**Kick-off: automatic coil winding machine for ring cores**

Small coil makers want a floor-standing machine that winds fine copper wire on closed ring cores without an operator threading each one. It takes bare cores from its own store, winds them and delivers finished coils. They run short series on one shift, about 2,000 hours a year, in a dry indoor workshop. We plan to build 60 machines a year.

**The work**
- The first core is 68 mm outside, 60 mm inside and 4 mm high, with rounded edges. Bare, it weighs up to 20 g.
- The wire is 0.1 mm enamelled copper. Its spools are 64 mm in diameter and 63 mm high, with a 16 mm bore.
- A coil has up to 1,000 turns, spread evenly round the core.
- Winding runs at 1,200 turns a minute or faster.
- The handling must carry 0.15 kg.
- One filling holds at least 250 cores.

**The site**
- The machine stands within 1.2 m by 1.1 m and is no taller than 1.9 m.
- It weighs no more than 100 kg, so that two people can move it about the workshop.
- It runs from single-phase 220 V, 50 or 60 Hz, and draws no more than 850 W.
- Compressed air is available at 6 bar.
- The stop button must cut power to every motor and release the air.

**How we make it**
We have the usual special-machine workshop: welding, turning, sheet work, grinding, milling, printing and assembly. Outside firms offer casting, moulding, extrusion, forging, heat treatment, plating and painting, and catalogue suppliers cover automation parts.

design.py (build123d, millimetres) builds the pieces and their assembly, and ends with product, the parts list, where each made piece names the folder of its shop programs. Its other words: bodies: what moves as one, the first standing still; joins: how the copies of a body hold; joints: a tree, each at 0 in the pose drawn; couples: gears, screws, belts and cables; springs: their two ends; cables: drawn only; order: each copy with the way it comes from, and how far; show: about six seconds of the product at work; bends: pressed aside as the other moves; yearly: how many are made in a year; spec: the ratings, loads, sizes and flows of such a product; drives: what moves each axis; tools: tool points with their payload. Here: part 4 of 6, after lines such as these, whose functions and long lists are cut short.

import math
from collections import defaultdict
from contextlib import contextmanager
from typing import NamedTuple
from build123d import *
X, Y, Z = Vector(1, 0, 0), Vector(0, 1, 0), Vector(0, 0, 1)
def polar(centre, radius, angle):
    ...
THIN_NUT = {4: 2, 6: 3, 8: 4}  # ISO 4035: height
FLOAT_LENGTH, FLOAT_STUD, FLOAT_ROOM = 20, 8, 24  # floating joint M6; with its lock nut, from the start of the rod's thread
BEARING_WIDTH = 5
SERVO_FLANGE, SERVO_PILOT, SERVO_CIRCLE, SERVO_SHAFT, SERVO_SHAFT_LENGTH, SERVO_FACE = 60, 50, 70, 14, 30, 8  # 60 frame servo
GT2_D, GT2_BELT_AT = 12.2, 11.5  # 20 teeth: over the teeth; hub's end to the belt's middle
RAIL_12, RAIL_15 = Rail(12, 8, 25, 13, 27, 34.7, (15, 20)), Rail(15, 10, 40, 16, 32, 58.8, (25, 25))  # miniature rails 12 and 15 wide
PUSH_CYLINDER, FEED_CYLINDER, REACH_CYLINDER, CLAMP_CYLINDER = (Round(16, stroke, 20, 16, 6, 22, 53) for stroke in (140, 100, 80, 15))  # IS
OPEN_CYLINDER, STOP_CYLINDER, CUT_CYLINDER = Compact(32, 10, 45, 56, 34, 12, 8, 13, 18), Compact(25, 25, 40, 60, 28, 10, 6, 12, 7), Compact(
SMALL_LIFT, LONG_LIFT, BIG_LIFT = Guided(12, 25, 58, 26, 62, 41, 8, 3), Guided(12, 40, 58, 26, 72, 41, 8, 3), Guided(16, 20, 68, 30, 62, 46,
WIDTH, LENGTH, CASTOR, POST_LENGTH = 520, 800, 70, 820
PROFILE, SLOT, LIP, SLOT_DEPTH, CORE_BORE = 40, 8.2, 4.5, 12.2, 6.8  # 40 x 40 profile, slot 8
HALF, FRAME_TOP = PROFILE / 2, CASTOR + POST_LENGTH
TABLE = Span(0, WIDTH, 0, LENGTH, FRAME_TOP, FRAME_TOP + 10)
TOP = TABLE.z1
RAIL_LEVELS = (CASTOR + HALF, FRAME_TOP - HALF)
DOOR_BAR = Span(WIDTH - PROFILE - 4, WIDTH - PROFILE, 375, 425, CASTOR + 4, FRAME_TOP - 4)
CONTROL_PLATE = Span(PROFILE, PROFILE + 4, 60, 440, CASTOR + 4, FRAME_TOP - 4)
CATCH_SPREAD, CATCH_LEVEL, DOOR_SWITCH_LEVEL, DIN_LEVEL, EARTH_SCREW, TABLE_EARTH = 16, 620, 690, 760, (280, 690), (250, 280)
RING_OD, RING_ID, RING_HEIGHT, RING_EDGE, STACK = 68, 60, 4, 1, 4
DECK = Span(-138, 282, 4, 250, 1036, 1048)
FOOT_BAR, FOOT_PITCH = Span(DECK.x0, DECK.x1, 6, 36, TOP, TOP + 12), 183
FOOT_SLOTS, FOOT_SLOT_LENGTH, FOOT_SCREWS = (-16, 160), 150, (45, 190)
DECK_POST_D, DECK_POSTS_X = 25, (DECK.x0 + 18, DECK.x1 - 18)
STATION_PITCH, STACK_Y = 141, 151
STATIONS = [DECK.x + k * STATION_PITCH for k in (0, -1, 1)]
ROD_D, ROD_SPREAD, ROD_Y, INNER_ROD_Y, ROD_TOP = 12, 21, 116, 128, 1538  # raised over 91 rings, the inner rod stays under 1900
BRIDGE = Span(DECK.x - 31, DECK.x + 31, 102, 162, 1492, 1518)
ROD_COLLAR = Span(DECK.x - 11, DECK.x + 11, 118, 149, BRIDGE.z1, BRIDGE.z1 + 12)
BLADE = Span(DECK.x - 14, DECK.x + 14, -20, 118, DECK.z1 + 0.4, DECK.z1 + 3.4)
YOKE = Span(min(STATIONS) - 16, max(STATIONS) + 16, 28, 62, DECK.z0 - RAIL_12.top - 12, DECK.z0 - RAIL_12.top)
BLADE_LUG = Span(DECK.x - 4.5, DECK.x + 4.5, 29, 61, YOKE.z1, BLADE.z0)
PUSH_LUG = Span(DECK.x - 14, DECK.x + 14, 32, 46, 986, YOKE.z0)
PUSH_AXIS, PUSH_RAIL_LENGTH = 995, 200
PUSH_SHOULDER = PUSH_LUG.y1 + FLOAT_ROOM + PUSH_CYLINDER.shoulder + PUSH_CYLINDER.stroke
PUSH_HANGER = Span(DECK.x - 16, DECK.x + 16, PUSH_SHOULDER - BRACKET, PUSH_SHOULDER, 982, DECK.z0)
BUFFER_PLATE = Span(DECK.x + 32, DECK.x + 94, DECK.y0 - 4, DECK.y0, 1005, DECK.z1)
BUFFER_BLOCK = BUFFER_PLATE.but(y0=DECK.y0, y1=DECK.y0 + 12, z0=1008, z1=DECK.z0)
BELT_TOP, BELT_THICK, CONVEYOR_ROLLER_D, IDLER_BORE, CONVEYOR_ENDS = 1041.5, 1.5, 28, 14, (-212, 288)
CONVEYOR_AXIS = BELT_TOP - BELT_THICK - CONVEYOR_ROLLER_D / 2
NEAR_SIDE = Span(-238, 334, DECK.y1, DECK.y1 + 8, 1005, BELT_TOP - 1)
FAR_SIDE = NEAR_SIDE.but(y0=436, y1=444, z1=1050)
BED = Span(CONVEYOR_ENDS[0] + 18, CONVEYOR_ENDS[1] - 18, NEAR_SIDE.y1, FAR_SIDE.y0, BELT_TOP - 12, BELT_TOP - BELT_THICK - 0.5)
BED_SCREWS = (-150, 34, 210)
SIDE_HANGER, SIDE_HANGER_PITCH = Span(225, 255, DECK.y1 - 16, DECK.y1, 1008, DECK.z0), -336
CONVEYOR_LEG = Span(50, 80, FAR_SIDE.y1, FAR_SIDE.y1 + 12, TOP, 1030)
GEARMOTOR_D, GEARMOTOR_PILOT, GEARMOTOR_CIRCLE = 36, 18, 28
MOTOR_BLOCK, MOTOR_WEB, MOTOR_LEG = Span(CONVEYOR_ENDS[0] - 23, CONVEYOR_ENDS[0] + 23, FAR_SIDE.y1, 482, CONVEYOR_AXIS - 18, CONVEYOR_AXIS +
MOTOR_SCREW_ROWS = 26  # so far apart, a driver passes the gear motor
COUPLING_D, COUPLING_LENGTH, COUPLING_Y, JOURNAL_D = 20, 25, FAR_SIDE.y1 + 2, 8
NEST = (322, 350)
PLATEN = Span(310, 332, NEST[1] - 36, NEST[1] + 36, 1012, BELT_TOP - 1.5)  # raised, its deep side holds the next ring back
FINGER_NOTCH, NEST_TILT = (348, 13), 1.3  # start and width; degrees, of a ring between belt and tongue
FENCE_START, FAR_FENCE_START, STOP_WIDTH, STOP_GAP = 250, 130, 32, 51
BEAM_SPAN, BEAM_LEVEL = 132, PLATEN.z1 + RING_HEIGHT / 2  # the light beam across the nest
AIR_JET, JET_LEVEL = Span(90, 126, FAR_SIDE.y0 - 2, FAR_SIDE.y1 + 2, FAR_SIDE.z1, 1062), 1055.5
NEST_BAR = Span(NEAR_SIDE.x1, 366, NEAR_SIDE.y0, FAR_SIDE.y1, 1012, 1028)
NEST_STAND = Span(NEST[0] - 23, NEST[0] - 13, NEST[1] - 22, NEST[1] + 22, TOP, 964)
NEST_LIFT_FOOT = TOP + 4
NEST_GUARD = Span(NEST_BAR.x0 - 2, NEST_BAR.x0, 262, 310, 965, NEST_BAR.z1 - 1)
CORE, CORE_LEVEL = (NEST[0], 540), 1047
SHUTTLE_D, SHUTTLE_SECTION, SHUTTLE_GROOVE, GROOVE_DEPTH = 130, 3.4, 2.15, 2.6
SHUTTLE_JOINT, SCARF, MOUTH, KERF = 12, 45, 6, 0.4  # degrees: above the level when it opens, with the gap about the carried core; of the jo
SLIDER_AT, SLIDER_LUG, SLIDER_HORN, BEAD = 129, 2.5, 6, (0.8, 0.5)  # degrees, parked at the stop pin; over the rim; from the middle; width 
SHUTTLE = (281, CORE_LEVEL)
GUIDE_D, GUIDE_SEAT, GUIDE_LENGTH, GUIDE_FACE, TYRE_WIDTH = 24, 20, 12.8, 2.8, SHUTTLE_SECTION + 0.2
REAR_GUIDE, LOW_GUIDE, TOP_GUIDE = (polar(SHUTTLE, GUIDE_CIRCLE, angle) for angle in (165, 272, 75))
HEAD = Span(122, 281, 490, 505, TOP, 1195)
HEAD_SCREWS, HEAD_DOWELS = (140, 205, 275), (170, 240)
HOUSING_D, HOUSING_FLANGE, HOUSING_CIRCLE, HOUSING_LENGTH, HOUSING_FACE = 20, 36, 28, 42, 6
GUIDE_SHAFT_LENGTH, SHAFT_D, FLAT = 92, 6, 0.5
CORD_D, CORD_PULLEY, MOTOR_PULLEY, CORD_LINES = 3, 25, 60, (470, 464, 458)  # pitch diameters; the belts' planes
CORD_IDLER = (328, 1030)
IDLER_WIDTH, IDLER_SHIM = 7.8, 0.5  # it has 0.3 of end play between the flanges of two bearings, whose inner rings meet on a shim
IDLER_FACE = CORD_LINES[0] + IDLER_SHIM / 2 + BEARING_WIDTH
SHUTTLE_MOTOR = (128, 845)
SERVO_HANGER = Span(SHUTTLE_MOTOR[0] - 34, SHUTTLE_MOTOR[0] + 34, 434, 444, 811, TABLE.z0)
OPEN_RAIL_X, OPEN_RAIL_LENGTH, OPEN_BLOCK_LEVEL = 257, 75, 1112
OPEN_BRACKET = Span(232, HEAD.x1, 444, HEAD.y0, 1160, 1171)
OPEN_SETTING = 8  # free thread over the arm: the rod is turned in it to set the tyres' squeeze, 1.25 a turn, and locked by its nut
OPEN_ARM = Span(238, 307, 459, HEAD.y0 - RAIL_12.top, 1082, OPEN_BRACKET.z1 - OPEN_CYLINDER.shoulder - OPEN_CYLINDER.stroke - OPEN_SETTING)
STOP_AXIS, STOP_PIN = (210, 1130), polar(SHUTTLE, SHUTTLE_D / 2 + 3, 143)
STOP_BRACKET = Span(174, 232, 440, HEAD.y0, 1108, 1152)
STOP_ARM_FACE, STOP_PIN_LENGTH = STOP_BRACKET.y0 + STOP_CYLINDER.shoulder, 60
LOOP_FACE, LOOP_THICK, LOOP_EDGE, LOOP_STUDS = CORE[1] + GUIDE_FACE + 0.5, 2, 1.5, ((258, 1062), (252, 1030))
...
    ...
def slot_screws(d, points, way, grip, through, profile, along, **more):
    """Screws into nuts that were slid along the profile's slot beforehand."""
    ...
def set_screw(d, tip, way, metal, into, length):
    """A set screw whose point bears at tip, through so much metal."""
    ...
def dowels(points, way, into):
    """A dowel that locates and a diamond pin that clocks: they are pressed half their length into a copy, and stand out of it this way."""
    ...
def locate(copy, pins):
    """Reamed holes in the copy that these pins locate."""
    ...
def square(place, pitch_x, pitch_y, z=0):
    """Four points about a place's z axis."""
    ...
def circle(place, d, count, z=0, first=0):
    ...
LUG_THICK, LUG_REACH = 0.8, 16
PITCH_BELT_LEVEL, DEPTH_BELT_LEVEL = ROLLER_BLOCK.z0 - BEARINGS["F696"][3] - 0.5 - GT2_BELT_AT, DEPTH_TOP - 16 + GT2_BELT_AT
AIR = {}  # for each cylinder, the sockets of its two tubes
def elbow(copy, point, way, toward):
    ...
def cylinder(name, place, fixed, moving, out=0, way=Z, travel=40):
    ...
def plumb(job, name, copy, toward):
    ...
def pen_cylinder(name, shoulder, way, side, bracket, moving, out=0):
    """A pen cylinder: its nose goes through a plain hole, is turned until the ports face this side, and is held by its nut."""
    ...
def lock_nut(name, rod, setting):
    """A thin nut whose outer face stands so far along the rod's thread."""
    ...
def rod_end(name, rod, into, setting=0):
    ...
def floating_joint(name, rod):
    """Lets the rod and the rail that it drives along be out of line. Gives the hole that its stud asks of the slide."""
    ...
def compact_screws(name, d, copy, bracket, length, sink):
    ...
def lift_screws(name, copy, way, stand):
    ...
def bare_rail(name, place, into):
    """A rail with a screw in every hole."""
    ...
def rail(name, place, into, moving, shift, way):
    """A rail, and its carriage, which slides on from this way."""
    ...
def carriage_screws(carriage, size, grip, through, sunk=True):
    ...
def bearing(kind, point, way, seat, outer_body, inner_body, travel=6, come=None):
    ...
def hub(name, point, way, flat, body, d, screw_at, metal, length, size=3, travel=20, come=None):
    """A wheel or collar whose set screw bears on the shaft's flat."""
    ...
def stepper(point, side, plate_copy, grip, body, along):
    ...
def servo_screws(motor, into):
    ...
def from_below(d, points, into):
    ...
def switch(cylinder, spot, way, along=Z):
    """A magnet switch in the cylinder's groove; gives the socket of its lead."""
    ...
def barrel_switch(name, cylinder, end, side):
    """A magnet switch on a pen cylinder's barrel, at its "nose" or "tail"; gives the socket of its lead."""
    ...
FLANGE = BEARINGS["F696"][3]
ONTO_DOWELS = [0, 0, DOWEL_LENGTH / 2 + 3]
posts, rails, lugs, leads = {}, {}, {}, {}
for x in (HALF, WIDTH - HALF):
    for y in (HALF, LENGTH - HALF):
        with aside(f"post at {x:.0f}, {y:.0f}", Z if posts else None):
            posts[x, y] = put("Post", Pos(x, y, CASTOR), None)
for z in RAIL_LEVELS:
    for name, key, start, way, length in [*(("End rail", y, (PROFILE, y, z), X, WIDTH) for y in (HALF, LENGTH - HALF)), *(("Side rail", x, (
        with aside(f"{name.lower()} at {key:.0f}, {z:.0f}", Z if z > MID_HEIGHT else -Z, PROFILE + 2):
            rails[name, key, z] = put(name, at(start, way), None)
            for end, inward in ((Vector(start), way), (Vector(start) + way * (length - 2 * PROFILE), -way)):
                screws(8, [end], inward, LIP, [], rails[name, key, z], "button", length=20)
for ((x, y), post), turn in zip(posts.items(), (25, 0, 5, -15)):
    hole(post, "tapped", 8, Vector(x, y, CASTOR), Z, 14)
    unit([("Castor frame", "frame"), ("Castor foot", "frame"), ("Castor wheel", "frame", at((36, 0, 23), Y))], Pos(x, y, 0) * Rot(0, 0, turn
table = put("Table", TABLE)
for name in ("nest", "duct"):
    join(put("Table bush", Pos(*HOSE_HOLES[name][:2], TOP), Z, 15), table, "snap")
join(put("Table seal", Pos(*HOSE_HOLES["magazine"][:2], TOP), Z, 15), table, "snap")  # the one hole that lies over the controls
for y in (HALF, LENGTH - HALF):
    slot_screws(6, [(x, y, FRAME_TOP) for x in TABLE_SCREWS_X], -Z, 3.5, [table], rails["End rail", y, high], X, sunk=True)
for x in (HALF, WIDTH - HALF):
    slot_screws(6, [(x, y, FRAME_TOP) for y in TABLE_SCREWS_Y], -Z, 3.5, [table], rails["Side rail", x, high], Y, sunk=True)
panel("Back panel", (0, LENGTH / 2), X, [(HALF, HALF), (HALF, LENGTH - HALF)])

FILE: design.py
# ---- Controls
with aside("control plate", X, 30):
    control_plate = put("Control plate", CONTROL_PLATE, None)
    for name, (width, height, _, spots) in MODULES.items():
        for y, z in spots:
            module = put(name, at((CONTROL_PLATE.x1, y, z), X, Y), X, 20)
            screws(4, [(CONTROL_PLATE.x1, y + k * (width / 2 - 8), z + k * (height / 2 + 6)) for k in (-1, 1)], -X, 2, [module], control_plate, "button", length=6)
    lugs["plate"] = put("Earth lug", at((CONTROL_PLATE.x1, *EARTH_SCREW), X, -Z), X, 10)
    screws(5, [(CONTROL_PLATE.x0, *EARTH_SCREW)], -X, CONTROL_PLATE.dx + LUG_THICK, [control_plate], None, "button", length=10)
    put(fastener("nut", 5), at((CONTROL_PLATE.x0, *EARTH_SCREW), -X), -X, 8)
    hat_rail = put("Hat rail", at((CONTROL_PLATE.x1, CONTROL_PLATE.y, DIN_LEVEL), X, Y), X, 20)
    screws(4, [(CONTROL_PLATE.x1, CONTROL_PLATE.y + k * 160, DIN_LEVEL) for k in (-1, 0, 1)], -X, 1, [hat_rail], control_plate, "button", length=6)
    for name, (*_, y) in DIN_UNITS.items():
        join(put(name, at((CONTROL_PLATE.x1, y, DIN_LEVEL), X, Y), X, 10), hat_rail, "snap")
door_bar = put("Door bar", DOOR_BAR, -X, 20)
for z in RAIL_LEVELS:
    slot_screws(6, [(PROFILE, CONTROL_PLATE.y + k * 160, z) for k in (-1, 1)], -X, CONTROL_PLATE.dx, [control_plate], rails["Side rail", HALF, z], Y, head="button", way_in=[X * 200])
    slot_screws(5, [(DOOR_BAR.x1, DOOR_BAR.y + k * 12, z) for k in (-1, 1)], X, DOOR_BAR.dx, [door_bar], rails["Side rail", WIDTH - HALF, z], Y, head="button")
door_switch = put("Door switch", at((DOOR_BAR.x1, DOOR_BAR.y + CATCH_SPREAD, DOOR_SWITCH_LEVEL), X, Y), X, 20)
screws(4, [(DOOR_BAR.x1, DOOR_BAR.y + CATCH_SPREAD, DOOR_SWITCH_LEVEL + v) for v in (-18, 18)], -X, 4, [door_switch], door_bar, "button", length=8)
lugs["table"] = put("Earth lug", at((*TABLE_EARTH, TABLE.z0), -Z, -Y), -Z, 10)
screws(5, [(*TABLE_EARTH, TABLE.z0)], Z, LUG_THICK, [], table, "button", length=6)
for k in (-1, 1):
    catch = put("Door catch", at((DOOR_BAR.x1, DOOR_BAR.y + k * CATCH_SPREAD, CATCH_LEVEL), X, Y), X, 20)
    screws(4, [(DOOR_BAR.x1, DOOR_BAR.y + k * CATCH_SPREAD, CATCH_LEVEL + v) for v in (-18, 18)], -X, 4, [catch], door_bar, "button", length=8)


# ---- Head
def guide_spindle(centre, seat, rear_face, body, fixed):
    """Bearings, shaft, wheel and tyre."""
    (x, z), y = centre, CORE[1]
    with aside(f"{body} spindle", Y, GUIDE_SHAFT_LENGTH):  # into the seat by the outer ring's flange
        spindle = put("Guide shaft", at((x, y + GUIDE_FACE, z), -Y, Z), None, body=body)
        front_ring = bearing("F696", (x, y - GUIDE_LENGTH - FLANGE, z), Y, seat, fixed, body, 24)  # by its inner ring
    rear_ring = bearing("F696", (x, rear_face, z), -Y, seat, fixed, body, 40)  # by both rings at once, with the shaft's end on the anvil
    for ring in (front_ring, rear_ring):
        join(ring, spindle, "press")
    wheel = hub("Guide wheel", (x, y, z), -Y, Z, body, SHAFT_D, 8.2, 6.5, 6, travel=18, come=Y)
    join(put("Guide tyre", at((x, y - TYRE_WIDTH / 2, z), Y), None, body=body, in_place="threaded"), wheel, "press")  # stretched over the flange


GUIDES = {"rear guide": REAR_GUIDE, "low guide": LOW_GUIDE, "top guide": TOP_GUIDE}

with aside("head", Z, 60):
    head = put("Head plate", HEAD, None)
    for name, x in zip(("Head diamond pin", "Head dowel"), HEAD_DOWELS):  # the round one is nearer to the core
        join(put(name, at((x, HEAD.y, TOP + 11), -Z, X), -Z, 14), head, "press")
    for x, z in LOOP_STUDS:
        stud = put("Loop stud", at((x, HEAD.y1, z), Y), Y, 10)
        screws(4, [(x, HEAD.y1, z)], Y, HEAD.dy - 5, [head], stud, sunk=True, length=16)
    for body in ("rear guide", "low guide"):
        x, z = GUIDES[body]
        housing = put("Spindle housing", at((x, HEAD.y0 - HOUSING_FACE, z), Y, -X), -Y, HOUSING_LENGTH)
        screws(3, circle(COPIES[housing], HOUSING_CIRCLE, 3, HOUSING_FACE), Y, HOUSING_FACE, [housing], head, length=12)
        guide_spindle((x, z), housing, HEAD.y0 - HOUSING_FACE, body, "frame")
        hub("Guide pulley", (x, HEAD.y0 - HOUSING_FACE - FLANGE, z), -Y, Z, body, SHAFT_D, 5, 5, 5, travel=34)
    counter = put("Turn counter", COUNTER, X, 15)
    screws(3, [(HEAD.x1, HEAD.y, COUNTER.z + k * 6) for k in (-1, 1)], -X, COUNTER.dx, [counter], head, length=16)

    marks = {}
    for name, (x, z) in MARK_SENSORS.items():
        marks[name] = put("Mark sensor", at((x, HEAD.y1, z), Y, X), Y, 10)
        screws(3, [(x, HEAD.y1, z + k * 9) for k in (-1, 1)], -Y, 19, [marks[name]], head, sunk=True, length=25)

    open_block = rail("Short rail", at((OPEN_RAIL_X, HEAD.y0, OPEN_BRACKET.z0 - 1 - OPEN_RAIL_LENGTH / 2), -Y, Z), head, "opening", OPEN_BLOCK_LEVEL - OPEN_BRACKET.z0 + 1 + OPEN_RAIL_LENGTH / 2, Z)
    with aside("opening arm", None, path=[[0, -1.5, 0], [30, 0, 0]]):
        open_arm = put("Opening arm", OPEN_ARM, None, body="opening")
        guide_spindle(TOP_GUIDE, open_arm, OPEN_ARM.y0, "top guide", "opening")
        hub("Shaft collar", (TOP_GUIDE[0], OPEN_ARM.y0 - FLANGE, TOP_GUIDE[1]), -Y, Z, "top guide", SHAFT_D, 4.5, 4, 4)
    carriage_screws(open_block, RAIL_12, 16, [open_arm])
    with aside("slider stop", -Y, 32):
        stop_bracket = put("Stop bracket", STOP_BRACKET, None)
        stopper, stopper_rod = cylinder("Stop", at((STOP_AXIS[0], STOP_BRACKET.y0, STOP_AXIS[1]), Y, -X), "frame", "slider stop", way=-Y, travel=22)
        compact_screws("Stop", 4, stopper, stop_bracket, 60, 6.5)
        plumb("slider stop", "Stop", stopper, Z)
        leads["stop pin back"] = switch(stopper, (1.5 - STOP_CYLINDER.side / 2, -3, -46), X)
        stop_arm = put("Stop arm", Pos(STOP_AXIS[0], STOP_ARM_FACE, STOP_AXIS[1]), Y, 10, "slider stop")
        rod_end("Stop", stopper_rod, stop_arm)
        join(put("Stop pin", at((STOP_PIN[0], STOP_ARM_FACE + 5, STOP_PIN[1]), Y), Y, 8, "slider stop"), stop_arm, "press")
    screws(5, [(STOP_BRACKET.x0 + 6, HEAD.y0, STOP_BRACKET.z + k * 14) for k in (-1, 1)], -Y, HEAD.dy, [head], stop_bracket, length=25)
    with aside("shuttle", Y, 14):
        shuttle_place = at((SHUTTLE[0], CORE[1], SHUTTLE[1]), -Y, X) * Rot(0, 0, SHUTTLE_JOINT)
        shuttle = put("Shuttle", shuttle_place * Rot(0, 0, SCARF), None, body="shuttle")
        tongue = put("Shuttle tongue", shuttle_place * at((SHUTTLE_D / 2 - GROOVE_DEPTH, 0, 0), X, Y), Plane(shuttle_place).x_dir, 5, "shuttle")
        join(tongue, shuttle, "solder")
        slider = put("Slider", shuttle_place * Rot(0, 0, SLIDER_AT - SHUTTLE_JOINT), Vector(*polar((0, 0), 1, SLIDER_AT + 6), 0).rotate(Axis.X, 90), 5, "slider")
    loop_plate = put("Loop plate", Pos(SHUTTLE[0], LOOP_FACE, SHUTTLE[1]), Y, 6)
    for k, (x, z) in enumerate(LOOP_STUDS):
        screws(3, [(x, LOOP_FACE, z)], -Y, LOOP_THICK, [loop_plate], f"Loop stud-{k + 1}", "flat", length=8)

    with aside("wire tools", Z, 100):
        column = put("Column", COLUMN, None)
        with aside("cutter", X, 20):
            cut_bracket = put("Cutter bracket", CUT_BRACKET, None)
            cutter, cutter_rod = cylinder("Cutter", at((CUT_AXIS[0], CUT_BRACKET.y1, CUT_AXIS[1]), -Y, Z), "frame", "cutter", way=Y, travel=20)
            compact_screws("Cutter", 3, cutter, cut_bracket, CUT_CYLINDER.length, 4.5)
            with aside("knife", -Y, 10):
                knife = put("Knife", KNIFE, None, body="cutter")
                join(put("Knife pad", Pos(KNIFE.x1 - CUT_PAD[0] / 2, KNIFE.y0 + CUT_PAD[1] / 2 - PAD_SQUEEZE, KNIFE.z), -Y, 8, "cutter"), knife, "glue")
                for z in (0, -NIP_THICK):
                    put("Nip washer", Pos(NIP + Z * z), -Z, 8, "cutter")
                screws(3, [NIP + Z * NIP_THICK], Z, 2 * NIP_THICK, [], knife, "button", length=8)
            rod_end("Cutter", cutter_rod, knife)
            anvil = put("Anvil", ANVIL, Z, 30)
            screws(3, [(ANVIL.x + k * 4, ANVIL.y1, ANVIL.z1 - 4.4) for k in (-1, 1)], -Y, CUT_BRACKET.dy - 3.5, [cut_bracket], anvil, sunk=True)
            plumb("cutter", "Cutter", cutter, Y - X)
            leads["cutter open"] = switch(cutter, (3, CUT_CYLINDER.side / 2 - 1.5, -28), -X)
        screws(4, [(COLUMN.x1, CUT_BRACKET.y, z) for z in (CUT_BRACKET.z0 + 12, CUT_BRACKET.z1 - 8)], X, COLUMN.dx, [column], cut_bracket, length=20)
        shelf = put("Tool shelf", TOOL_SHELF, X, 20)
        screws(5, [(COLUMN.x1, y, TOOL_SHELF.z) for y in (SHELF_STEP.y1 + 7, TOOL_SHELF.y1 - 7)], X, COLUMN.dx, [column], shelf, length=20)
        hole(shelf, "plain", DEPTH_SENSOR_D, Vector(*DEPTH_HOME, TOOL_SHELF.z0), Z, TOOL_SHELF.dz)
        with aside("depth sensor", Z, 28):
            depth_sensor = put("Depth sensor", Pos(*DEPTH_HOME, DEPTH_FORK[0] + DEPTH_RANGE[0] - DEPTH_GAP), None)
            put("Back nut M8", Pos(*DEPTH_HOME, TOOL_SHELF.z1), Z, 16)
        put("Back nut M8", at((*DEPTH_HOME, TOOL_SHELF.z0), -Z), -Z, 16)
        rods, rod_blocks = {}, {}
        for name, axis, side, toward, switch_side in (("Hook", HOOK_AXIS, -X, Z * 2 - Y, -Y), ("Keeper", KEEPER_AXIS, -Y, Z * 2 + X, X)):
            barrel, rods[name] = pen_cylinder(name, (*axis, TOOL_SHELF.z1), -Z, side, shelf, name.lower())
            plumb(name.lower(), name, barrel, toward)
            leads[f"{name.lower()} up"] = barrel_switch(name, barrel, "tail", switch_side)
        for name, axis in (("Hook", HOOK_AXIS), ("Keeper", KEEPER_AXIS)):
            lock_nut(name, rods[name], BLOCK_SETTING)
            rod_blocks[name] = put("Rod block", Pos(Vector(axis) - Vector(HOOK_AXIS)) * HOOK_BLOCK.place, -Z, 15, name.lower())
            rod_end(name, rods[name], rod_blocks[name], BLOCK_SETTING)
        with aside("tool top", Z, 20):
            tool_top = put("Tool top", TOOL_TOP, None)
            with aside("depth screw", -Z, 30):
                depth_block = put("Depth block", DEPTH_BLOCK, None)
                with aside("depth nut", -Z, 55):
                    fork_place = at((*DEPTH_SCREW, DEPTH_FORK[0]), Z, Vector(HOOK_ROD) - Vector(DEPTH_SCREW))
                    spindle, nut = unit([("Depth screw", "depth screw", at((*DEPTH_SCREW, DEPTH_TOP), -Z, X)), ("Depth nut", "depth stop", fork_place)], Location(), None)
                    fork = put("Depth fork", fork_place, Z, DEPTH_TOP - DEPTH_FORK[0] + 2, "depth stop")
                    screws(3, circle(fork_place, 16, 2), -Z, DEPTH_FORK[1] - DEPTH_FORK[0], [fork], nut, "button", length=8)
                    lower_ring = bearing("F696", (*DEPTH_SCREW, DEPTH_BLOCK.z0), -Z, depth_block, "frame", "depth screw", 55, come=Z)  # by its inner ring, with the screw's end on the anvil
                upper_ring = bearing("F696", (*DEPTH_SCREW, DEPTH_BLOCK.z1), Z, depth_block, "frame", "depth screw", 30)  # by both rings at once
                for ring in (lower_ring, upper_ring):
                    join(ring, spindle, "press")
                hub("Shaft collar", (*DEPTH_SCREW, DEPTH_BLOCK.z1 + FLANGE), Z, X, "depth screw", SHAFT_D, 4.5, 4, 4, travel=26)
            screws(4, [(DEPTH_BLOCK.x1 - 5, DEPTH_SCREW[1] + k * 6, TOOL_TOP.z0) for k in (-1, 1)], -Z, TOOL_TOP.dz, [tool_top], depth_block, length=16)
            stepper((*DEPTH_MOTOR, TOOL_TOP.z0), -Y, tool_top, 4, "depth motor", X)
            hub("Small pulley bore 5", (*DEPTH_MOTOR, DEPTH_BELT_LEVEL - GT2_BELT_AT), Z, -Y, "depth motor", 5, 3.5, 5.5, 5)
            hub("Small pulley bore 6", (*DEPTH_SCREW, DEPTH_BELT_LEVEL - GT2_BELT_AT + 0.2), Z, X, "depth screw", SHAFT_D, 3.5, 5, 5)
            put("Depth belt", Pos(*DEPTH_SCREW, DEPTH_BELT_LEVEL), None, in_place="threaded")
        screws(5, [(COLUMN.x, y, COLUMN.z1) for y in (DEPTH_SCREW[1] - 10, DEPTH_SCREW[1] + 10)], -Z, TOOL_TOP.dz, [tool_top], column, length=16)
        put("Hook", at((*HOOK_ROD, HOOK_TOP), Y, -Z), -Z, 132, "hook")
        put("Keeper rod", Pos(*KEEPER_ROD, KEEPER_FOOT), Z, 55, "keeper")
        for name, (x, y) in (("Hook", HOOK_ROD), ("Keeper", KEEPER_ROD)):
            set_screw(3, (x + 2, y, HOOK_BLOCK.z), -X, HOOK_BLOCK.x1 - HOOK_ROD[0] - 2, rod_blocks[name], 5)
        collar = put("Hook collar", Pos(*HOOK_ROD, HOOK_TOP - 5), Z, 8, "hook")
        set_screw(3, (HOOK_ROD[0] + 2, HOOK_ROD[1], HOOK_TOP - 2.5), -X, 3, collar, 3)
        points = [(x, TOOL_TOP.y, TOOL_TOP.z1) for x in (DEPTH_MOTOR[0] + 42, TOOL_TOP.x1 - 8)]
        for point in points:
            put("Cover spacer", Pos(point), Z, 20)
        cover = put("Belt cover", at((TOOL_TOP.x, TOOL_TOP.y, TOOL_TOP.z1 + COVER_HEIGHT), -Z, X), Z, 30)
        screws(3, points, -Z, COVER_HEIGHT, [cover], tool_top, "button", length=30)
    screws(4, [(COLUMN.x, HEAD.y1, z) for z in (1158, 1186)], Y, HEAD.dy - 5, [head], column, sunk=True, length=20)

    open_bracket = put("Opening bracket", OPEN_BRACKET, -Y, 20)
    screws(5, [(OPEN_BRACKET.x + k * 6 - 1, HEAD.y0, OPEN_BRACKET.z) for k in (-1, 1)], -Y, HEAD.dy, [head], open_bracket, length=25)
    with aside("opening cylinder", Z, 45):
        opener, opener_rod = cylinder("Opening", at((OPEN_BRACKET.x, OPEN_BRACKET.y, OPEN_BRACKET.z1), -Z, -Y), "frame", "opening", OPEN_CYLINDER.stroke, None)
        lock_nut("Opening", opener_rod, OPEN_SETTING)
    rod_end("Opening", opener_rod, open_arm, OPEN_SETTING)
    compact_screws("Opening", 5, opener, open_bracket, 60, 5.5)
    plumb("opening", "Opening", opener, -X)
    for name, groove, z in (("shuttle open", 3, -26), ("shuttle shut", -3, -14)):
        leads[name] = switch(opener, (groove, 1.5 - OPEN_CYLINDER.side / 2, z), X)
    duct = put("Duct", DUCT, -X, 10)
    screws(4, [(HEAD.x0, HEAD.y, z) for z in (DUCT.z0 + 30, DUCT.z1 - 30)], X, 2, [duct], head, "button", length=10)
    put("Duct cover", DUCT, -X, 10)
from_below(6, [(x, HEAD.y) for x in HEAD_SCREWS], head)
with aside("shuttle motor", X, 100):
    servo_hanger = put("Servo hanger", SERVO_HANGER, None)
    motor, _ = unit([("Shuttle servo", "frame"), ("Shuttle servo shaft", "shuttle motor")], at((SHUTTLE_MOTOR[0], SERVO_HANGER.y0, SHUTTLE_MOTOR[1]), Y, X), -Y, 32)
    servo_screws(motor, servo_hanger)
    hub("Motor pulley", (SHUTTLE_MOTOR[0], SERVO_HANGER.y1 + 1, SHUTTLE_MOTOR[1]), Y, X, "shuttle motor", SERVO_SHAFT, 4.5, 8, 8, 5)
screws(5, [(SERVO_HANGER.x + k * 12, SERVO_HANGER.y, TABLE.z0) for k in (-1, 1)], -Z, 4.5, [table], servo_hanger, sunk=True, length=10)
for y in CORD_LINES[1:]:
    put("Motor belt", Pos(SHUTTLE_MOTOR[0], y, SHUTTLE_MOTOR[1]), None, in_place="threaded")

# ---- Wire feed: the slide brings the nozzle to the shuttle; the lift raises the wire into the cutter, and draws the gripped tail down across the rim
feed_block = rail("Reach rail", at((WIRE_LIFT[0] + 2, WIRE_LIFT[1] - FEED_CYLINDER.stroke / 2, TOP), Z, Y), table, "wire feed", FEED_CYLINDER.stroke / 2, Y)
with aside("wire feed", X, 30):
    feed_foot = put("Feed foot", FEED_FOOT, None, body="wire feed")
    wire_stand = put("Wire stand", WIRE_STAND, Z, 10, "wire feed")
    screws(5, [(WIRE_STAND.x, WIRE_STAND.y + k * 11, WIRE_STAND.z0) for k in (-1, 1)], Z, 6.5, [feed_foot], wire_stand, sunk=True, length=16)
carriage_screws(feed_block, RAIL_12, 10, [feed_foot])
with aside("feed cylinder", None, path=[[0, -FLOAT_STUD - 2, 0], [0, 0, 36], [120, 0, 0]]):
    feed_bracket = put("Feed bracket", FEED_BRACKET, None)
    feeder, feed_rod = pen_cylinder("Feed", (FEED_AXIS[0], FEED_SHOULDER, FEED_AXIS[1]), Y, Z, feed_bracket, "wire feed", FEED_CYLINDER.stroke)
    hole(feed_foot, *floating_joint("Feed", feed_rod))
    plumb("wire feed", "Feed", feeder, X + Y)
    leads["nozzle back"] = barrel_switch("Feed", feeder, "nose", X)
from_below(5, [(FEED_BRACKET.x + k * 13, FEED_BRACKET.y) for k in (-1, 1)], feed_bracket)
LEAN_UP = Plane(LEAN).z_dir


def leaned(*point):
    return (LEAN * Pos(*point)).position


wire_lift, wire_plate = cylinder("Long lift", LEAN * at((*WIRE_LIFT, WIRE_LIFT_FOOT), Z, Y), "wire feed", "wire lift", LONG_LIFT.stroke, X, 10)
lift_screws("Long lift", wire_lift, -X, wire_stand)
plumb("wire lift", "Long lift", wire_lift, X - LEAN_UP)
leads["nozzle up"] = switch(wire_lift, (0.5, 1.5 - LONG_LIFT.thick / 2, 54), X)
wire_head = put("Wire head", LEAN * WIRE_HEAD.place, LEAN_UP, 10, "wire lift")
screws(4, [leaned(WIRE_LIFT[0], WIRE_LIFT[1] + k * 11.5, WIRE_HEAD.z0) for k in (-1, 1)], -LEAN_UP, 14, [wire_head], wire_plate, sunk=True, length=20)
join(put("Nozzle", at(NOZZLE_ROOT, NOZZLE_WAY), NOZZLE_WAY, 20, "wire lift"), wire_head, "glue")
pads = [put("Felt pad", LEAN * FELT_CLAMP.place * Pos(0, 0, k * FELT_CLAMP.dz / 4), LEAN_UP, 10, "wire lift") for k in (-1, 1)]
felt_plate = put("Felt plate", LEAN * FELT_PLATE.place, LEAN_UP, 10, "wire lift")
screws(4, [leaned(FELT_CLAMP.x + k * 8, FELT_CLAMP.y1 - 5, WIRE_HEAD.z1) for k in (-1, 1)], -LEAN_UP, FELT_CLAMP.dz + FELT_PLATE.dz, [felt_plate, *pads], wire_head, length=20)
stud = (FELT_PLATE.x, FELT_PLATE.y0 + 6)
set_screw(4, leaned(*stud, FELT_PLATE.z0), -LEAN_UP, FELT_PLATE.dz, felt_plate, 16)
put(fastener("thin", 4), LEAN * Pos(*stud, FELT_PLATE.z1), LEAN_UP, 14, "wire lift")
spool_spindle = put("Spool spindle", Pos(*SPOOL, TOP))
from_below(6, [SPOOL], spool_spindle)
join(put("Wire spool", Pos(*SPOOL, TOP), Z, SPINDLE_LENGTH + 5), table, "rests")


# ---- Core rotator and clamp, tooled for the 68 mm rings; roller block, clamp arm, fingers and shuttle are changed to suit other cores
def roller_spindle(centre, seat, body, fixed):
    """The upper bearing is pressed onto the bare shaft, and goes into the seat by its flange; the lower one is pressed by both rings at once, with the shaft's end on the anvil."""
    with aside(f"{body} spindle", Z, 42):
        spindle = put("Roller shaft", at((*centre, ROLLER_BLOCK.z1 + FLANGE + 4 + ROLLER_HEIGHT), -Z, X), None, body=body)
        upper_ring = bearing("F696", (*centre, ROLLER_BLOCK.z1), Z, seat, fixed, body, 30)
    lower_ring = bearing("F696", (*centre, ROLLER_BLOCK.z0), -Z, seat, fixed, body, 24)
    for ring in (upper_ring, lower_ring):
        join(ring, spindle, "press")
    join(put("Core roller", Pos(*centre, ROLLER_BLOCK.z1 + FLANGE), Z, 24, body), spindle, "glue")


with aside("rotator", None, path=[ONTO_DOWELS, [60, 0, 0]]):
    rotator_stand = put("Rotator stand", ROTATOR_STAND, None)
    locate(table, dowels([(ROTATOR_STAND.x, y, TOP) for y in (ROTATOR_STAND.y0 + 6, ROTATOR_STAND.y1 - 6)], -Z, rotator_stand))
    pins = dowels([(BLOCK_SEAT.x, y, BLOCK_SEAT.z1) for y in (BLOCK_SEAT.y0 + 5, BLOCK_SEAT.y1 - 5)], Z, rotator_stand)
    with aside("pitch motor", -X, 20):
        pitch_plate = put("Pitch motor plate", PITCH_PLATE, None)
        stepper((*PITCH_MOTOR, PITCH_PLATE.z0), -Y, pitch_plate, 6, "pitch motor", Y)
        hub("Small pulley bore 5", (*PITCH_MOTOR, PITCH_BELT_LEVEL - GT2_BELT_AT), Z, -Y, "pitch motor", 5, 3.5, 5.5, 5)
    screws(5, [(ROTATOR_STAND.x0, y, PITCH_PLATE.z) for y in (ROTATOR_STAND.y0 + 6, PITCH_PLATE.y1 - 7)], -X, 8.5, [rotator_stand], pitch_plate, sunk=True, length=16)
    with aside("roller block", Z, 25):
        roller_block = put("Roller block", ROLLER_BLOCK, None)
        locate(roller_block, pins)
        for body, centre in (("roller A", ROLLER_A), ("roller C", ROLLER_C)):
            roller_spindle(centre, roller_block, body, "frame")
            put("Shim", Pos(*centre, PITCH_BELT_LEVEL + GT2_BELT_AT), -Z, 18, body)
            hub("Small pulley bore 6", (*centre, PITCH_BELT_LEVEL + GT2_BELT_AT), -Z, X, body, SHAFT_D, 3.5, 5, 5)
        (x, z), outer_face = CORD_IDLER, IDLER_FACE - 2 * BEARING_WIDTH - IDLER_SHIM
        put("Idler sleeve", at((x, IDLER_FACE, z), Y), -Y, 10)
        with aside("belt idler", -Y, 10):
            idler = put("Belt idler", at((x, outer_face + FLANGE, z), Y), None, body="belt idler")
            bearing("F696", (x, outer_face + FLANGE, z), -Y, idler, "belt idler", "frame")
            put("Shim", at((x, outer_face + BEARING_WIDTH, z), Y), Y, 6)
            bearing("F696", (x, IDLER_FACE - FLANGE, z), Y, idler, "belt idler", "frame")  # by both rings at once, over a pilot that centres the shim
        put("Shim", at((x, outer_face, z), -Y), -Y, 5)
        screws(6, [(x, ROLLER_BLOCK.y0, z)], Y, ROLLER_BLOCK.y0 - outer_face + IDLER_SHIM, [], roller_block, length=30)
    screws(5, [(BLOCK_SEAT.x, BLOCK_SEAT.y + k * 8, BLOCK_SEAT.z1) for k in (-1, 1)], -Z, 14, [roller_block], rotator_stand, sunk=True, length=25)
    put("Pitch belt", Pos(*PITCH_MOTOR, PITCH_BELT_LEVEL), None, in_place="threaded")
from_below(6, [(ROTATOR_STAND.x, ROTATOR_STAND.y + k * 12) for k in (-1, 1)], rotator_stand)
put("Head belt", Pos(REAR_GUIDE[0], CORD_LINES[0], REAR_GUIDE[1]), None, in_place="threaded")

with aside("clamp", None, path=[ONTO_DOWELS, [120, 0, 0]]):
    clamp_plate = put("Clamp plate", CLAMP_PLATE, None)
    locate(table, dowels([(x, CLAMP_PLATE.y, TOP) for x in (CLAMP_PLATE.x0 + 6, CLAMP_PLATE.x1 - 6)], -Z, clamp_plate))
    clamp_bed = put("Clamp bed", CLAMP_BED, Y, 10)
    screws(5, [(CLAMP_BED.x, CLAMP_BED.y0, CLAMP_BED.z + k * 6) for k in (-1, 1)], Y, 4.5, [clamp_plate], clamp_bed, sunk=True, length=12)
    clamp_rail = at((CLAMP_RAIL_X, CLAMP_BED.y, CLAMP_BED.z1), Z, Y)
    bare_rail("Short rail", clamp_rail, clamp_bed)
    clamp_cylinder, clamp_rod = pen_cylinder("Clamp", (CLAMP_AXIS[0], CLAMP_PLATE.y0, CLAMP_AXIS[1]), Y, -Z, clamp_plate, "clamp", CLAMP_RESERVE)
    stud_hole = floating_joint("Clamp", clamp_rod)
    with aside("clamp slide", Y, 70):
        clamp_block = put(f"Carriage size {RAIL_12.width}", clamp_rail * Pos(CLAMP_BLOCK_Y - CLAMP_BED.y, 0, 0), None, body="clamp")
        clamp_slide = put("Clamp slide", CLAMP_SLIDE, Z, 20, "clamp")
        carriage_screws(clamp_block, RAIL_12, 30, [clamp_slide])
        pins = dowels([(ARM_SEAT.x + k * 7, ARM_SEAT.y - k * 6, ARM_SEAT.z1) for k in (-1, 1)], Z, clamp_slide)
    hole(clamp_slide, *stud_hole)
    plumb("clamp", "Clamp", clamp_cylinder, X)
    leads["core clamped"] = barrel_switch("Clamp", clamp_cylinder, "tail", -Z)
    del AIR["clamp"][0]  # air only opens the clamp; the rod's side breathes through its flow control, and the spring alone presses the core
    x, z = KNOB_AXIS
    hole(clamp_plate, "tapped", 8, Vector(x, CLAMP_PLATE.y0, z), Y, CLAMP_PLATE.dy)
    knob = put("Pressure knob", at((x, KNOB_FACE, z), Y), -Y, 24)
    put(fastener("thin", 8), at((x, KNOB_NUT, z), Y), None, path=[[0, 6, 0], [0, 0, 40]])  # lowered between plate and slide
    put("Clamp spring", at((x, SPRING_SEAT, z), Y), Y, SPRING_FITTED, "frame")
    put("Spring washer", at((x, SPRING_SEAT + SPRING_FITTED, z), Y), Y, 5)
    screws(5, [(x, KNOB_FACE + KNOB_LENGTH, z)], -Y, SPRING_SEAT + SPRING_FITTED + 1 - KNOB_FACE - KNOB_LENGTH, [], knob, length=70)
    x, z = MICROMETER_AXIS
    put("Micrometer", at((x, CLAMP_PLATE.y0, z), Y), -Y, 28)
    set_screw(4, (x, CLAMP_PLATE.y, z + 4.75), -Z, CLAMP_PLATE.z1 - z - 4.75, clamp_plate, 8)
    with aside("clamp arm", Z, 20):
        clamp_arm = put("Clamp arm", CLAMP_ARM, None, body="clamp")
        locate(clamp_arm, pins)
        roller_spindle(ROLLER_B, clamp_arm, "roller B", "clamp")
        hub("Shaft collar", (*ROLLER_B, ROLLER_BLOCK.z0 - FLANGE), -Z, X, "roller B", SHAFT_D, 4.5, 4, 4)
    screws(5, [(ARM_SEAT.x + k * 6, ARM_SEAT.y + k * 5, ARM_SEAT.z1) for k in (-1, 1)], -Z, 14, [clamp_arm], clamp_slide, sunk=True, length=25)
from_below(5, [(CLAMP_PLATE.x0 + k, CLAMP_PLATE.y) for k in (18, 44, 70)], clamp_plate)
put("Ring core", Pos(*CORE, CORE_LEVEL - RING_HEIGHT / 2), None, body="core", path=[[0, 0, 20], [100, 0, 0]])

# ---- Nest lift and conveyor
with aside("nest lift", Z, 30):
    nest_stand = put("Nest stand", NEST_STAND, None)
    nest_lift, nest_plate = cylinder("Small lift", at((*NEST, NEST_LIFT_FOOT), Z, -Y), "frame", "nest", way=X, travel=10)
    lift_screws("Small lift", nest_lift, -X, nest_stand)
    plumb("nest", "Small lift", nest_lift, X)
    leads["nest up"] = switch(nest_lift, (0.5, SMALL_LIFT.thick / 2 - 1.5, 39), X)
    points = [(NEST[0], NEST[1] + k * 11.5, NEST_LIFT_FOOT + SMALL_LIFT.top) for k in (-1, 1)]
    pillars = [put("Platen post", Pos(point), Z, 10, "nest") for point in points]
    platen = put("Platen", PLATEN, Z, 10, "nest")
    for point, post in zip(points, pillars):
        screws(4, [point], -Z, PLATEN.z1 - 4.5 - point[2], [platen, post], nest_plate, sunk=True, length=65)
from_below(5, [(NEST_STAND.x, NEST_STAND.y + k * 14) for k in (-1, 1)], nest_stand)

with aside("conveyor", Z, 20):
    far_side = put("Far side", FAR_SIDE, None)
    drive_x, idler_x = CONVEYOR_ENDS
    inner = bearing("F688", (drive_x, FAR_SIDE.y0, CONVEYOR_AXIS), -Y, far_side, "frame", "conveyor")
    drive_roller = put("Drive roller", at((drive_x, NEAR_SIDE.y0, CONVEYOR_AXIS), Y, Z), -Y, 26, "conveyor")
    join(inner, drive_roller, "press")
    bed = put("Belt bed", BED, -Y, 10)
    screws(5, [(x, BED.y1, BED.z) for x in BED_SCREWS], -Y, FAR_SIDE.dy, [far_side], bed, "flat", length=16)
    with aside("conveyor idler", -Y, 10):
        idler = put("Idler roller", at((idler_x, BED.y0 + 2, CONVEYOR_AXIS), Y), None, body="conveyor idler")
        with aside("idler axle", -Y, BED.dy):  # into the seat by the outer ring's flange
            axle = put("Idler axle", at((idler_x, BED.y0, CONVEYOR_AXIS), Y), None)
            near_ring = bearing("F688", (idler_x, BED.y0 + 2, CONVEYOR_AXIS), -Y, idler, "conveyor idler", "frame", 8)  # by its inner ring
        far_ring = bearing("F688", (idler_x, BED.y1 - 2, CONVEYOR_AXIS), Y, idler, "conveyor idler", "frame", 8)  # by both rings at once, with the axle's end on the anvil
        for ring in (near_ring, far_ring):
            join(ring, axle, "press")
    screws(5, [(idler_x, BED.y1, CONVEYOR_AXIS)], -Y, FAR_SIDE.dy, [], axle, "button", length=16)
    put("Conveyor belt", BED, -Y, BED.dy)
    with aside("near side", -Y, 12):
        near_side = put("Near side", NEAR_SIDE, None)
        join(bearing("F688", (drive_x, NEAR_SIDE.y1, CONVEYOR_AXIS), Y, near_side, "frame", "conveyor"), drive_roller, "press")
    screws(5, [(x, BED.y0, BED.z) for x in BED_SCREWS], Y, NEAR_SIDE.dy, [near_side], bed, "flat", length=16)
    screws(5, [(idler_x, BED.y0, CONVEYOR_AXIS)], Y, NEAR_SIDE.dy, [], axle, "button", length=16)
    # The drive goes on last, from outside: the roller's far journal stands on the anvil while the near bearing is pressed on.
    coupling = hub("Coupling", (drive_x, COUPLING_Y, CONVEYOR_AXIS), Y, Z, "conveyor", JOURNAL_D, 5, (COUPLING_D - JOURNAL_D) / 2, 6, 4)
    with aside("gear motor", Y, 16):
        motor_block = put("Motor block", MOTOR_BLOCK, None)
        motor, _ = unit([("Gearmotor", "frame"), ("Gearmotor shaft", "conveyor")], at((drive_x, MOTOR_BLOCK.y1, CONVEYOR_AXIS), -Y, Z), Y, 24)
        screws(3, circle(COPIES[motor], GEARMOTOR_CIRCLE, 4, first=45), Y, MOTOR_WEB, [motor_block], motor, length=10)
    screws(4, square(at((drive_x, FAR_SIDE.y1, CONVEYOR_AXIS), Y), MOTOR_BLOCK.dx - MOTOR_LEG, MOTOR_SCREW_ROWS), -Y, MOTOR_BLOCK.dy, [motor_block], far_side)
    set_screw(4, (drive_x, COUPLING_Y + COUPLING_LENGTH - 5, CONVEYOR_AXIS + JOURNAL_D / 2 - FLAT), -Z, (COUPLING_D - JOURNAL_D) / 2 + FLAT, coupling, 6)
    leg = put("Conveyor leg", CONVEYOR_LEG, Y, 10)
    screws(5, [(CONVEYOR_LEG.x + k * 8, FAR_SIDE.y1, CONVEYOR_LEG.z1 - 12) for k in (-1, 1)], -Y, CONVEYOR_LEG.dy, [leg], far_side, length=20)
    hangers = []
    for shift in (0, SIDE_HANGER_PITCH):
        hangers.append(put("Side hanger", Pos(shift, 0, 0) * SIDE_HANGER.place, -Y, 10))
        screws(5, [(SIDE_HANGER.x + shift, NEAR_SIDE.y0, SIDE_HANGER.z + k * 6) for k in (-1, 1)], Y, 12.5, [hangers[-1]], near_side, sunk=True, length=20)
    fence = put("Near fence", Pos(FENCE_START + 2, NEAR_SIDE.y0, BELT_TOP + 1), Z, 10)
    screws(4, [(FENCE_START + x, NEAR_SIDE.y, BELT_TOP + 1) for x in (12, 42)], -Z, 1.5, [fence], near_side, "button", length=8)
    fence = put("Far fence", at((FAR_FENCE_START, FAR_SIDE.y1, FAR_SIDE.z1 + 1.5), -Z, X), Z, 15)
    screws(4, [(FAR_FENCE_START + x, FAR_SIDE.y, FAR_SIDE.z1) for x in (50, 130)], -Z, 1.5, [fence], far_side, "button", length=8)
    jet = put("Air jet", AIR_JET, Z, 10)
    screws(4, [(AIR_JET.x + k * 12, FAR_SIDE.y, FAR_SIDE.z1) for k in (-1, 1)], -Z, AIR_JET.dz, [jet], far_side, length=20)
    jet_fitting = put("Straight fitting", Pos(AIR_JET.x, AIR_JET.y, AIR_JET.z1), Z, 5)
    hole(jet, "tapped", 5, Vector(AIR_JET.x, AIR_JET.y, AIR_JET.z1), -Z, 5)
from_below(5, [(CONVEYOR_LEG.x + k * 8, CONVEYOR_LEG.y) for k in (-1, 1)], leg)


def nest_stop(place):
    """Two of these angles stop the ring, and two carry the light beam's heads."""
    angle = put("Nest stop", place, Z, 10)
    screws(4, [(place * Pos(9, v, 0)).position for v in (-9, 9)], -Z, 2, [angle], nest_bar, "button", length=10)
    return angle


with aside("nest bar", X, 20):
    nest_bar = put("Nest bar", NEST_BAR, None)
    for k in (-1, 1):
        beside = at((NEST_BAR.x, NEST[1] + k * (BEAM_SPAN / 2 + 4), NEST_BAR.z1), Z, Y * k)
        face = (beside * Pos(-2, 0, BEAM_LEVEL - NEST_BAR.z1)).position
        hole(nest_stop(beside), "plain", 6, face, Y * -k, 2)
        put("Ring sensor", at(face, Y * k), Y * k, 12)
        put("Back nut M6", at(face - Y * k * 2, Y * -k), None, path=[[0, -8.2 * k, 0], [0, 0, 30]])
        nest_stop(Pos(NEST[0] + 26.5, NEST[1] + k * (STOP_GAP + STOP_WIDTH) / 2, NEST_BAR.z1))
    sheet = put("Nest guard", NEST_GUARD, -X, 10)
    screws(4, [(NEST_BAR.x0, NEST_GUARD.y + k * 8, NEST_BAR.z) for k in (-1, 1)], X, NEST_GUARD.dx, [sheet], nest_bar, "button", length=10)
for side, y in ((near_side, NEAR_SIDE.y), (far_side, FAR_SIDE.y)):
    screws(4, [(NEST_BAR.x0, y + (0.5 if y < NEST[1] else -0.5), NEST_BAR.z)], -X, NEST_BAR.dx, [nest_bar], side, length=40)

# ---- Magazine
deck_posts = {}
for y in (FOOT_BAR.y, FOOT_BAR.y + FOOT_PITCH):
    with aside(f"foot at {y:.0f}", -Y, 40):
        foot_bar = put("Foot bar", Pos(0, y - FOOT_BAR.y, 0) * FOOT_BAR.place, None)
        for x in DECK_POSTS_X:
            deck_posts[x, y] = put("Deck post", Pos(x, y, FOOT_BAR.z1), Z, 10)
            screws(6, [(x, y, FOOT_BAR.z1)], Z, 5.5, [foot_bar], deck_posts[x, y], sunk=True, length=16)
    screws(6, [(x, y, TOP) for x in FOOT_SCREWS], -Z, 5, [], table, length=12)
with aside("magazine", -Y, 180):
    deck = put("Deck", DECK, None)
    blocks = [rail("Push rail", at((x, YOKE.y + 75, DECK.z0), -Z, Y), deck, "pusher", -75, -Y) for x in (DECK.x - STATION_PITCH / 2, DECK.x + STATION_PITCH / 2)]
    with aside("yoke", -Z, 20):
        yoke = put("Yoke", YOKE, None, body="pusher")
        push_lug = put("Push lug", PUSH_LUG, -Z, 10, "pusher")
        screws(4, [(PUSH_LUG.x + k * 9.5, PUSH_LUG.y, YOKE.z0) for k in (-1, 1)], Z, PUSH_LUG.dz, [push_lug], yoke, length=35)
    for carriage in blocks:
        carriage_screws(carriage, RAIL_12, 10, [yoke])
    with aside("push cylinder", None, path=[[0, FLOAT_STUD + 2, 0], [0, 0, -40]]):
        push_hanger = put("Push hanger", PUSH_HANGER, None)
        pusher, push_rod = pen_cylinder("Push", (DECK.x, PUSH_SHOULDER, PUSH_AXIS), -Y, -Z, push_hanger, "pusher", PUSH_CYLINDER.stroke)
        hole(push_lug, *floating_joint("Push", push_rod))
        plumb("pusher", "Push", pusher, -X)
        leads["rings pushed out"] = barrel_switch("Push", pusher, "tail", -X)
    screws(5, [(PUSH_HANGER.x + k * 10, PUSH_HANGER.y, DECK.z0) for k in (-1, 1)], -Z, 6.5, [deck], push_hanger, sunk=True, length=16)
    for shift in (0, 2 * (DECK.x - BUFFER_PLATE.x)):
        sheet = put("Buffer plate", Pos(shift, 0, 0) * BUFFER_PLATE.place, -Y, 10)
        screws(5, [(BUFFER_PLATE.x + shift + k * 21, DECK.y0, DECK.z) for k in (-1, 1)], Y, BUFFER_PLATE.dy, [sheet], deck, length=12)
        seat = put("Buffer block", Pos(shift, 0, 0) * BUFFER_BLOCK.place, -Z, 30)
        screws(5, [(BUFFER_PLATE.x + shift + k * 21, DECK.y0, BUFFER_BLOCK.z0 + 8) for k in (-1, 1)], Y, BUFFER_PLATE.dy, [sheet], seat, length=12)
        hole(sheet, "plain", 10, Vector(BUFFER_PLATE.x + shift, BUFFER_PLATE.y0, YOKE.z), Y, BUFFER_PLATE.dy)
        hole(seat, "tapped", 10, Vector(BUFFER_PLATE.x + shift, BUFFER_BLOCK.y0, YOKE.z), Y, BUFFER_BLOCK.dy)
        put("Shock absorber", at((BUFFER_PLATE.x + shift, YOKE.y0 - 60, YOKE.z), Y), -Y, 30)
        put("Back nut M10", at((BUFFER_PLATE.x + shift, BUFFER_PLATE.y0, YOKE.z), -Y), -Y, 34)
    for x in STATIONS:
        station = Pos(x - DECK.x, 0, 0)
        lug = put("Blade lug", station * BLADE_LUG.place, Z, 28, "pusher")
        blade = put("Blade", station * BLADE.place, Z, 10, "pusher")
        screws(4, [(x, YOKE.y + k * 10, YOKE.z1) for k in (-1, 1)], -Z, BLADE.z1 - YOKE.z1, [blade, lug], yoke, "flat", length=35)
        rods = [put("Stack rod", Pos(x + k * ROD_SPREAD, ROD_Y, DECK.z1), Z, 10) for k in (-1, 1)]
        for k, rod in zip((-1, 1), rods):
            screws(6, [(x + k * ROD_SPREAD, ROD_Y, DECK.z1)], Z, 5.5, [deck], rod, sunk=True, length=16)
        for k in range(STACK):
            put("Ring core", Pos(x, STACK_Y, DECK.z1 + k * RING_HEIGHT), Z, 10, "frame" if k else "pusher")
        bridge = put("Bridge", station * BRIDGE.place, Z, 10)
        for k, rod in zip((-1, 1), rods):
            screws(6, [(x + k * ROD_SPREAD, ROD_Y, BRIDGE.z0)], -Z, 19.5, [bridge], rod, sunk=True, length=30)
        collar = put("Rod collar", station * ROD_COLLAR.place, Z, 10)
        screws(4, [(x, ROD_COLLAR.y1 - 6, BRIDGE.z1)], -Z, 7.5, [collar], bridge, sunk=True, length=16)
        put("Inner rod", Pos(x, INNER_ROD_Y, DECK.z1 + RING_HEIGHT + 0.5), Z, ROD_COLLAR.z1 - DECK.z1)
        screws(4, [(x + ROD_COLLAR.dx / 2, INNER_ROD_Y, ROD_COLLAR.z)], -X, 10 - (ROD_COLLAR.dx - ROD_D) / 2, [], collar, length=10)
for (x, y), post in deck_posts.items():
    screws(6, [(x, y, DECK.z0)], -Z, 5.5, [deck], post, sunk=True, length=16)
for shift, hanger in zip((0, SIDE_HANGER_PITCH), hangers):
    screws(4, [(SIDE_HANGER.x + shift + k * 10, SIDE_HANGER.y, DECK.z0) for k in (-1, 1)], -Z, 7.5, [deck], hanger, sunk=True, length=16)
front = RING_OD / 2 - RING_EDGE
put("Ring core", Pos(NEST[0] + front - 0.1, NEST[1], PLATEN.z1) * Rot(0, NEST_TILT, 0) * Pos(-front, 0, 0), Z, 20, "next core")

# ---- Transfer
with aside("transfer axis", X, 60):
    beam = put("Beam", BEAM, None)
    transfer_block = rail("Transfer rail", at((BEAM.x, TRANSFER_BLOCK_Y + sum(TRANSFER_RANGE) / 2, BEAM.z0), -Z, Y), beam, "carriage", -sum(TRANSFER_RANGE) / 2, -Y)
    for turn in (0, 180):
        middle = Pos(BEAM.x, TRANSFER_BLOCK_Y + sum(TRANSFER_RANGE) / 2, 0)
        end = middle * Rot(0, 0, turn) * middle.inverse()
        with aside(f"end stop at {turn}", -Z, 25):
            stop = put("End stop", end * END_STOP.place, None)
            face = end * at((BEAM.x, END_STOP.y1, BUFFER_LEVEL), Y)
            hole(stop, "tapped", 4, face.position, -Plane(face).z_dir, 8)
            put("End buffer", face, Plane(face).z_dir, 8)
        screws(5, [(end * Pos(BEAM.x, END_STOP.y, BEAM.z0)).position], -Z, 23, [beam], stop, sunk=True, length=30)
    feet = []
    for shift in (0, BEAM_FOOT_PITCH):
        feet.append(put("Beam foot", Pos(0, shift, 0) * BEAM_FOOT.place, -X, 10))
        screws(5, [(BEAM.x0, BEAM_FOOT.y + shift + k * 7, BEAM_TIE.z) for k in (-1, 1)], -X, 9.5, [beam], feet[-1], sunk=True, length=20)
    with aside("transfer motor", -X, 30):
        motor_plate = put("Motor plate", MOTOR_PLATE, None)
        with aside("transfer servo", -X, 34):
            motor, _ = unit([("Transfer servo", "frame"), ("Transfer servo shaft", "transfer motor")], at((MOTOR_PLATE.x0, TRANSFER_PULLEYS[0], TRANSFER_LEVEL), X, -Y), None)
            hub("Transfer pulley", (TRANSFER_BELT_X, TRANSFER_PULLEYS[0], TRANSFER_LEVEL), X, -Y, "transfer motor", SERVO_SHAFT, -13, 6, 6, 5, travel=28)
        servo_screws(motor, motor_plate)
        spacer, tie = put("Beam spacer", BEAM_SPACER, X, 10), put("Beam tie", BEAM_TIE, X, 10)
    screws(5, [(MOTOR_PLATE.x1, BEAM_SPACER.y, BEAM_SPACER.z + k * 6) for k in (-1, 1)], -X, BEAM_SPACER.dx + 9.5, [beam, spacer], motor_plate, length=40, play=Y * BEAM_PLAY)
    screws(5, [(MOTOR_PLATE.x1, BEAM_TIE.y + k * 8.5, BEAM_TIE.z) for k in (-1, 1)], -X, BEAM_TIE.dx + 9.5, [beam, tie], motor_plate, length=40, play=Y * BEAM_PLAY)
    unit([("Transfer idler hub", "frame"), ("Transfer idler", "transfer idler")], at((TRANSFER_BELT_X, TRANSFER_PULLEYS[1], TRANSFER_LEVEL), X), -X, 10)
    screws(8, [(BEAM.x0, TRANSFER_PULLEYS[1], TRANSFER_LEVEL)], X, 16, [], beam, length=30)
    put("Transfer belt", Pos(TRANSFER_BELT_X, TRANSFER_PULLEYS[0], TRANSFER_LEVEL), None, in_place="threaded")
    with aside("carrier", X, 40):
        carrier = put("Carrier", CARRIER, None, body="carriage")
        pins = dowels([(LIFT_STAND.x + k * 21, LIFT_STAND.y, CARRIER.z1) for k in (-1, 1)], Z, carrier)
        lift_stand = put("Lift stand", LIFT_STAND, Z, 10, "carriage")
        locate(lift_stand, pins)
        screws(5, [(LIFT_STAND.x + k * 10, LIFT_STAND.y, CARRIER.z1) for k in (-1, 1)], Z, 6.5, [carrier], lift_stand, sunk=True, length=16)
        lift, lift_plate = cylinder("Big lift", at((*LIFT, CARRIER.z1), Z, X), "carriage", "lift", BIG_LIFT.stroke, -Y, 10)
        lift_screws("Big lift", lift, Y, lift_stand)
        plumb("lift", "Big lift", lift, Y)
        for name, z, along in (("grippers up", 40, -Z), ("grippers down", 14, Z)):
            leads[name] = switch(lift, (0.5, 1.5 - BIG_LIFT.thick / 2, z), -Y, along)
    carriage_screws(transfer_block, RAIL_15, 10, [carrier])
    with aside("belt arm", Z, 15):
        belt_arm = put("Belt arm", BELT_ARM, None, body="carriage")
        flag = put("Home flag", HOME_FLAG, -X, 8, "carriage")
        screws(3, [(HOME_FLAG.x1, HOME_FLAG.y + k * 7, HOME_FLAG.z) for k in (-1, 1)], X, HOME_FLAG.dx, [flag], belt_arm, "flat", length=8)
    screws(5, [(BELT_ARM.x1 - ARM_LEG / 2, BELT_ARM.y + k * 8, CARRIER.z1) for k in (-1, 1)], Z, 6.5, [carrier], belt_arm, sunk=True, length=16)
    belt_clamp = put("Belt clamp", BELT_CLAMP, None, body="carriage", path=[[0, 0, -2.5], [-25, 0, 0]])
    screws(3, square(Pos(TRANSFER_BELT_X + 0.25, BELT_CLAMP.y, BELT_CLAMP.z1), 16.5, BELT_CLAMP.dy - 6), -Z, BELT_ARM.z1 - BELT_CLAMP.z1, [belt_arm], belt_clamp, length=16)
    home = put("Home sensor", at((BEAM.x1, END_STOP.y1 + 45, BEAM.z0 + 7), X, Y), X, 10)
    screws(3, [(BEAM.x1, END_STOP.y1 + 45 + k * 10, BEAM.z0 + 7) for k in (-1, 1)], -X, 3.5, [home], beam, sunk=True, length=8)
for shift, foot in zip((0, BEAM_FOOT_PITCH), feet):
    screws(6, [(BEAM_FOOT.x0 + 12, BEAM_FOOT.y + shift + k * 7, TOP) for k in (-1, 1)], -Z, 12, [foot], table, length=20, way_in=[Z * 110])
with aside("reach base", Z, 10):
    reach_base = put("Reach base", REACH_BASE, None, body="lift")
    locate(lift_plate, dowels([(LIFT[0] + k * 28, LIFT[1] + k * 8, REACH_BASE.z0) for k in (-1, 1)], -Z, reach_base))
screws(4, [(LIFT[0] + k * 12, LIFT[1], REACH_BASE.z0) for k in (-1, 1)], -Z, 6, [reach_base], lift_plate, sunk=True, length=12)
reach_block = rail("Reach rail", at((REACH_BLOCK_X - 45, REACH_RAIL_Y, REACH_BASE.z1), Z, X), reach_base, "reach", 45, X)
reach_bracket = put("Reach bracket", REACH_BRACKET, Z, 10, "lift")
screws(4, [(REACH_BRACKET.x, REACH_AXIS[0] + k * 13.5, REACH_BASE.z1) for k in (-1, 1)], -Z, REACH_BRACKET.dz, [reach_bracket], reach_base, length=45)
reach_cylinder, reach_rod = pen_cylinder("Reach", (REACH_BRACKET.x1, *REACH_AXIS), -X, -Y, reach_bracket, "reach")
lock_nut("Reach", reach_rod, REACH_SETTING)
plumb("reach", "Reach", reach_cylinder, X + Z)
for name, end in (("reach out", "nose"), ("reach back", "tail")):
    leads[name] = barrel_switch("Reach", reach_cylinder, end, -Y)
riser = put("Reach riser", REACH_RISER, Z, 10, "reach")
reach_arm = put("Reach arm", REACH_ARM, Z, 10, "reach")
carriage_screws(reach_block, RAIL_12, 35, [reach_arm, riser])
with aside("grippers", -X, 20):
    cross_bar = put("Cross bar", CROSS_BAR, None, body="reach")
    for side, y in zip(("near", "far"), GRIPPERS_Y):
        shift, flip = Pos(0, y - NEST[1], 0), Pos(0, NEST[1], GRIP_LEVEL) * Rot(180, 0, 0) * Pos(0, -NEST[1], -GRIP_LEVEL)
        upper, lower = f"{side} upper jaw", f"{side} lower jaw"
        spacer = put("Gripper pad", shift * GRIPPER_PAD.place, -X, 10, "reach")
        gripper, *_, upper_jaw, lower_jaw = unit([
            ("Gripper body", "reach", GRIPPER.place), ("Gripper guide", "reach", Pos(JAW.x1, JAW.y, GRIP_LEVEL)), ("Gripper pinion", f"{side} pinion", at((JAW.x1 + 0.55, JAW.y, GRIP_LEVEL), X)),
            ("Gripper jaw", upper, JAW.place), ("Gripper jaw", lower, flip * JAW.place)], shift, -X, 10)
        screws(5, [(GRIPPER.x1, y, GRIP_LEVEL + k * 8) for k in (-1, 1)], -X, CROSS_BAR.x1 - GRIPPER.x1, [cross_bar, spacer], gripper, length=30)
        AIR[f"{side} gripper"] = [elbow(gripper, Vector(GRIPPER.x0 + 44, y + k * 6, GRIPPER.z1), Z, X) for k in (-1, 1)]
        leads[f"{side} core held"] = switch(gripper, (0, GRIPPER.dy / 2 - 1.5, 8), Y, -X)
        holder = put("Finger holder", shift * FINGER_HOLDER.place, Z, 15, upper)
        screws(3, [(JAW.x0 + x, y, JAW.z1) for x in (5, 14)], -Z, 5, [holder], upper_jaw, length=10)
        finger = put("Upper finger", shift * Pos(FINGER_TIP + 20, JAW.y, GRIP_LEVEL + 20), -X, 10, upper)
        screws(4, [(FINGER_HOLDER.x0, y, FINGER_HOLDER.z1 - 17)], -X, 8, [holder], finger, length=16)
        finger = put("Lower finger", shift * Pos(FINGER_TIP + 30, JAW.y, GRIP_LEVEL - 20), -X, 35, lower)
        screws(3, [(JAW.x0 + x, y, 2 * GRIP_LEVEL - JAW.z1) for x in (5, 14)], Z, 5, [finger], lower_jaw, "flat", length=10)
screws(5, [(CROSS_BAR.x1, y, REACH_ARM.z) for y in (REACH_ARM.y0 + 14, REACH_ARM.y1 - 12)], X, CROSS_BAR.dx - 5.5, [cross_bar], reach_arm, sunk=True, length=20, way_in=[X * -40])
lock_nut("Reach", reach_rod, REACH_SETTING + CROSS_BAR.dx - NUT_POCKET[1] + THIN_NUT[6])

# ---- Screen, tower and wire guide
with aside("screen post"):
    screen_post = put("Screen post", Pos(*SCREEN_POST, TOP), None)
screws(8, [(*SCREEN_POST, TOP)], Z, TABLE.dz, [table], screen_post, length=25)
guide_arm = put("Guide arm", GUIDE_ARM, X, 10)
slot_screws(6, [(GUIDE_ARM.x0, SCREEN_POST[1], z) for z in (GUIDE_ARM.z, GUIDE_ARM.z0 - 20)], -X, 9, [guide_arm], screen_post, Z, sunk=True, way_in=[X * 50])
put("Wire guide rod", at((GUIDE_ARM.x0, GUIDE_ROD_Y, GUIDE_ARM.z), -Y, X), X, 20)
set_screw(4, (GUIDE_ARM.x, GUIDE_ROD_Y, GUIDE_ARM.z + 3), -Z, GUIDE_ARM.dz / 2 - 3, guide_arm, 6)
eyelet_arm = put("Eyelet arm", EYELET_ARM, Z, 10)
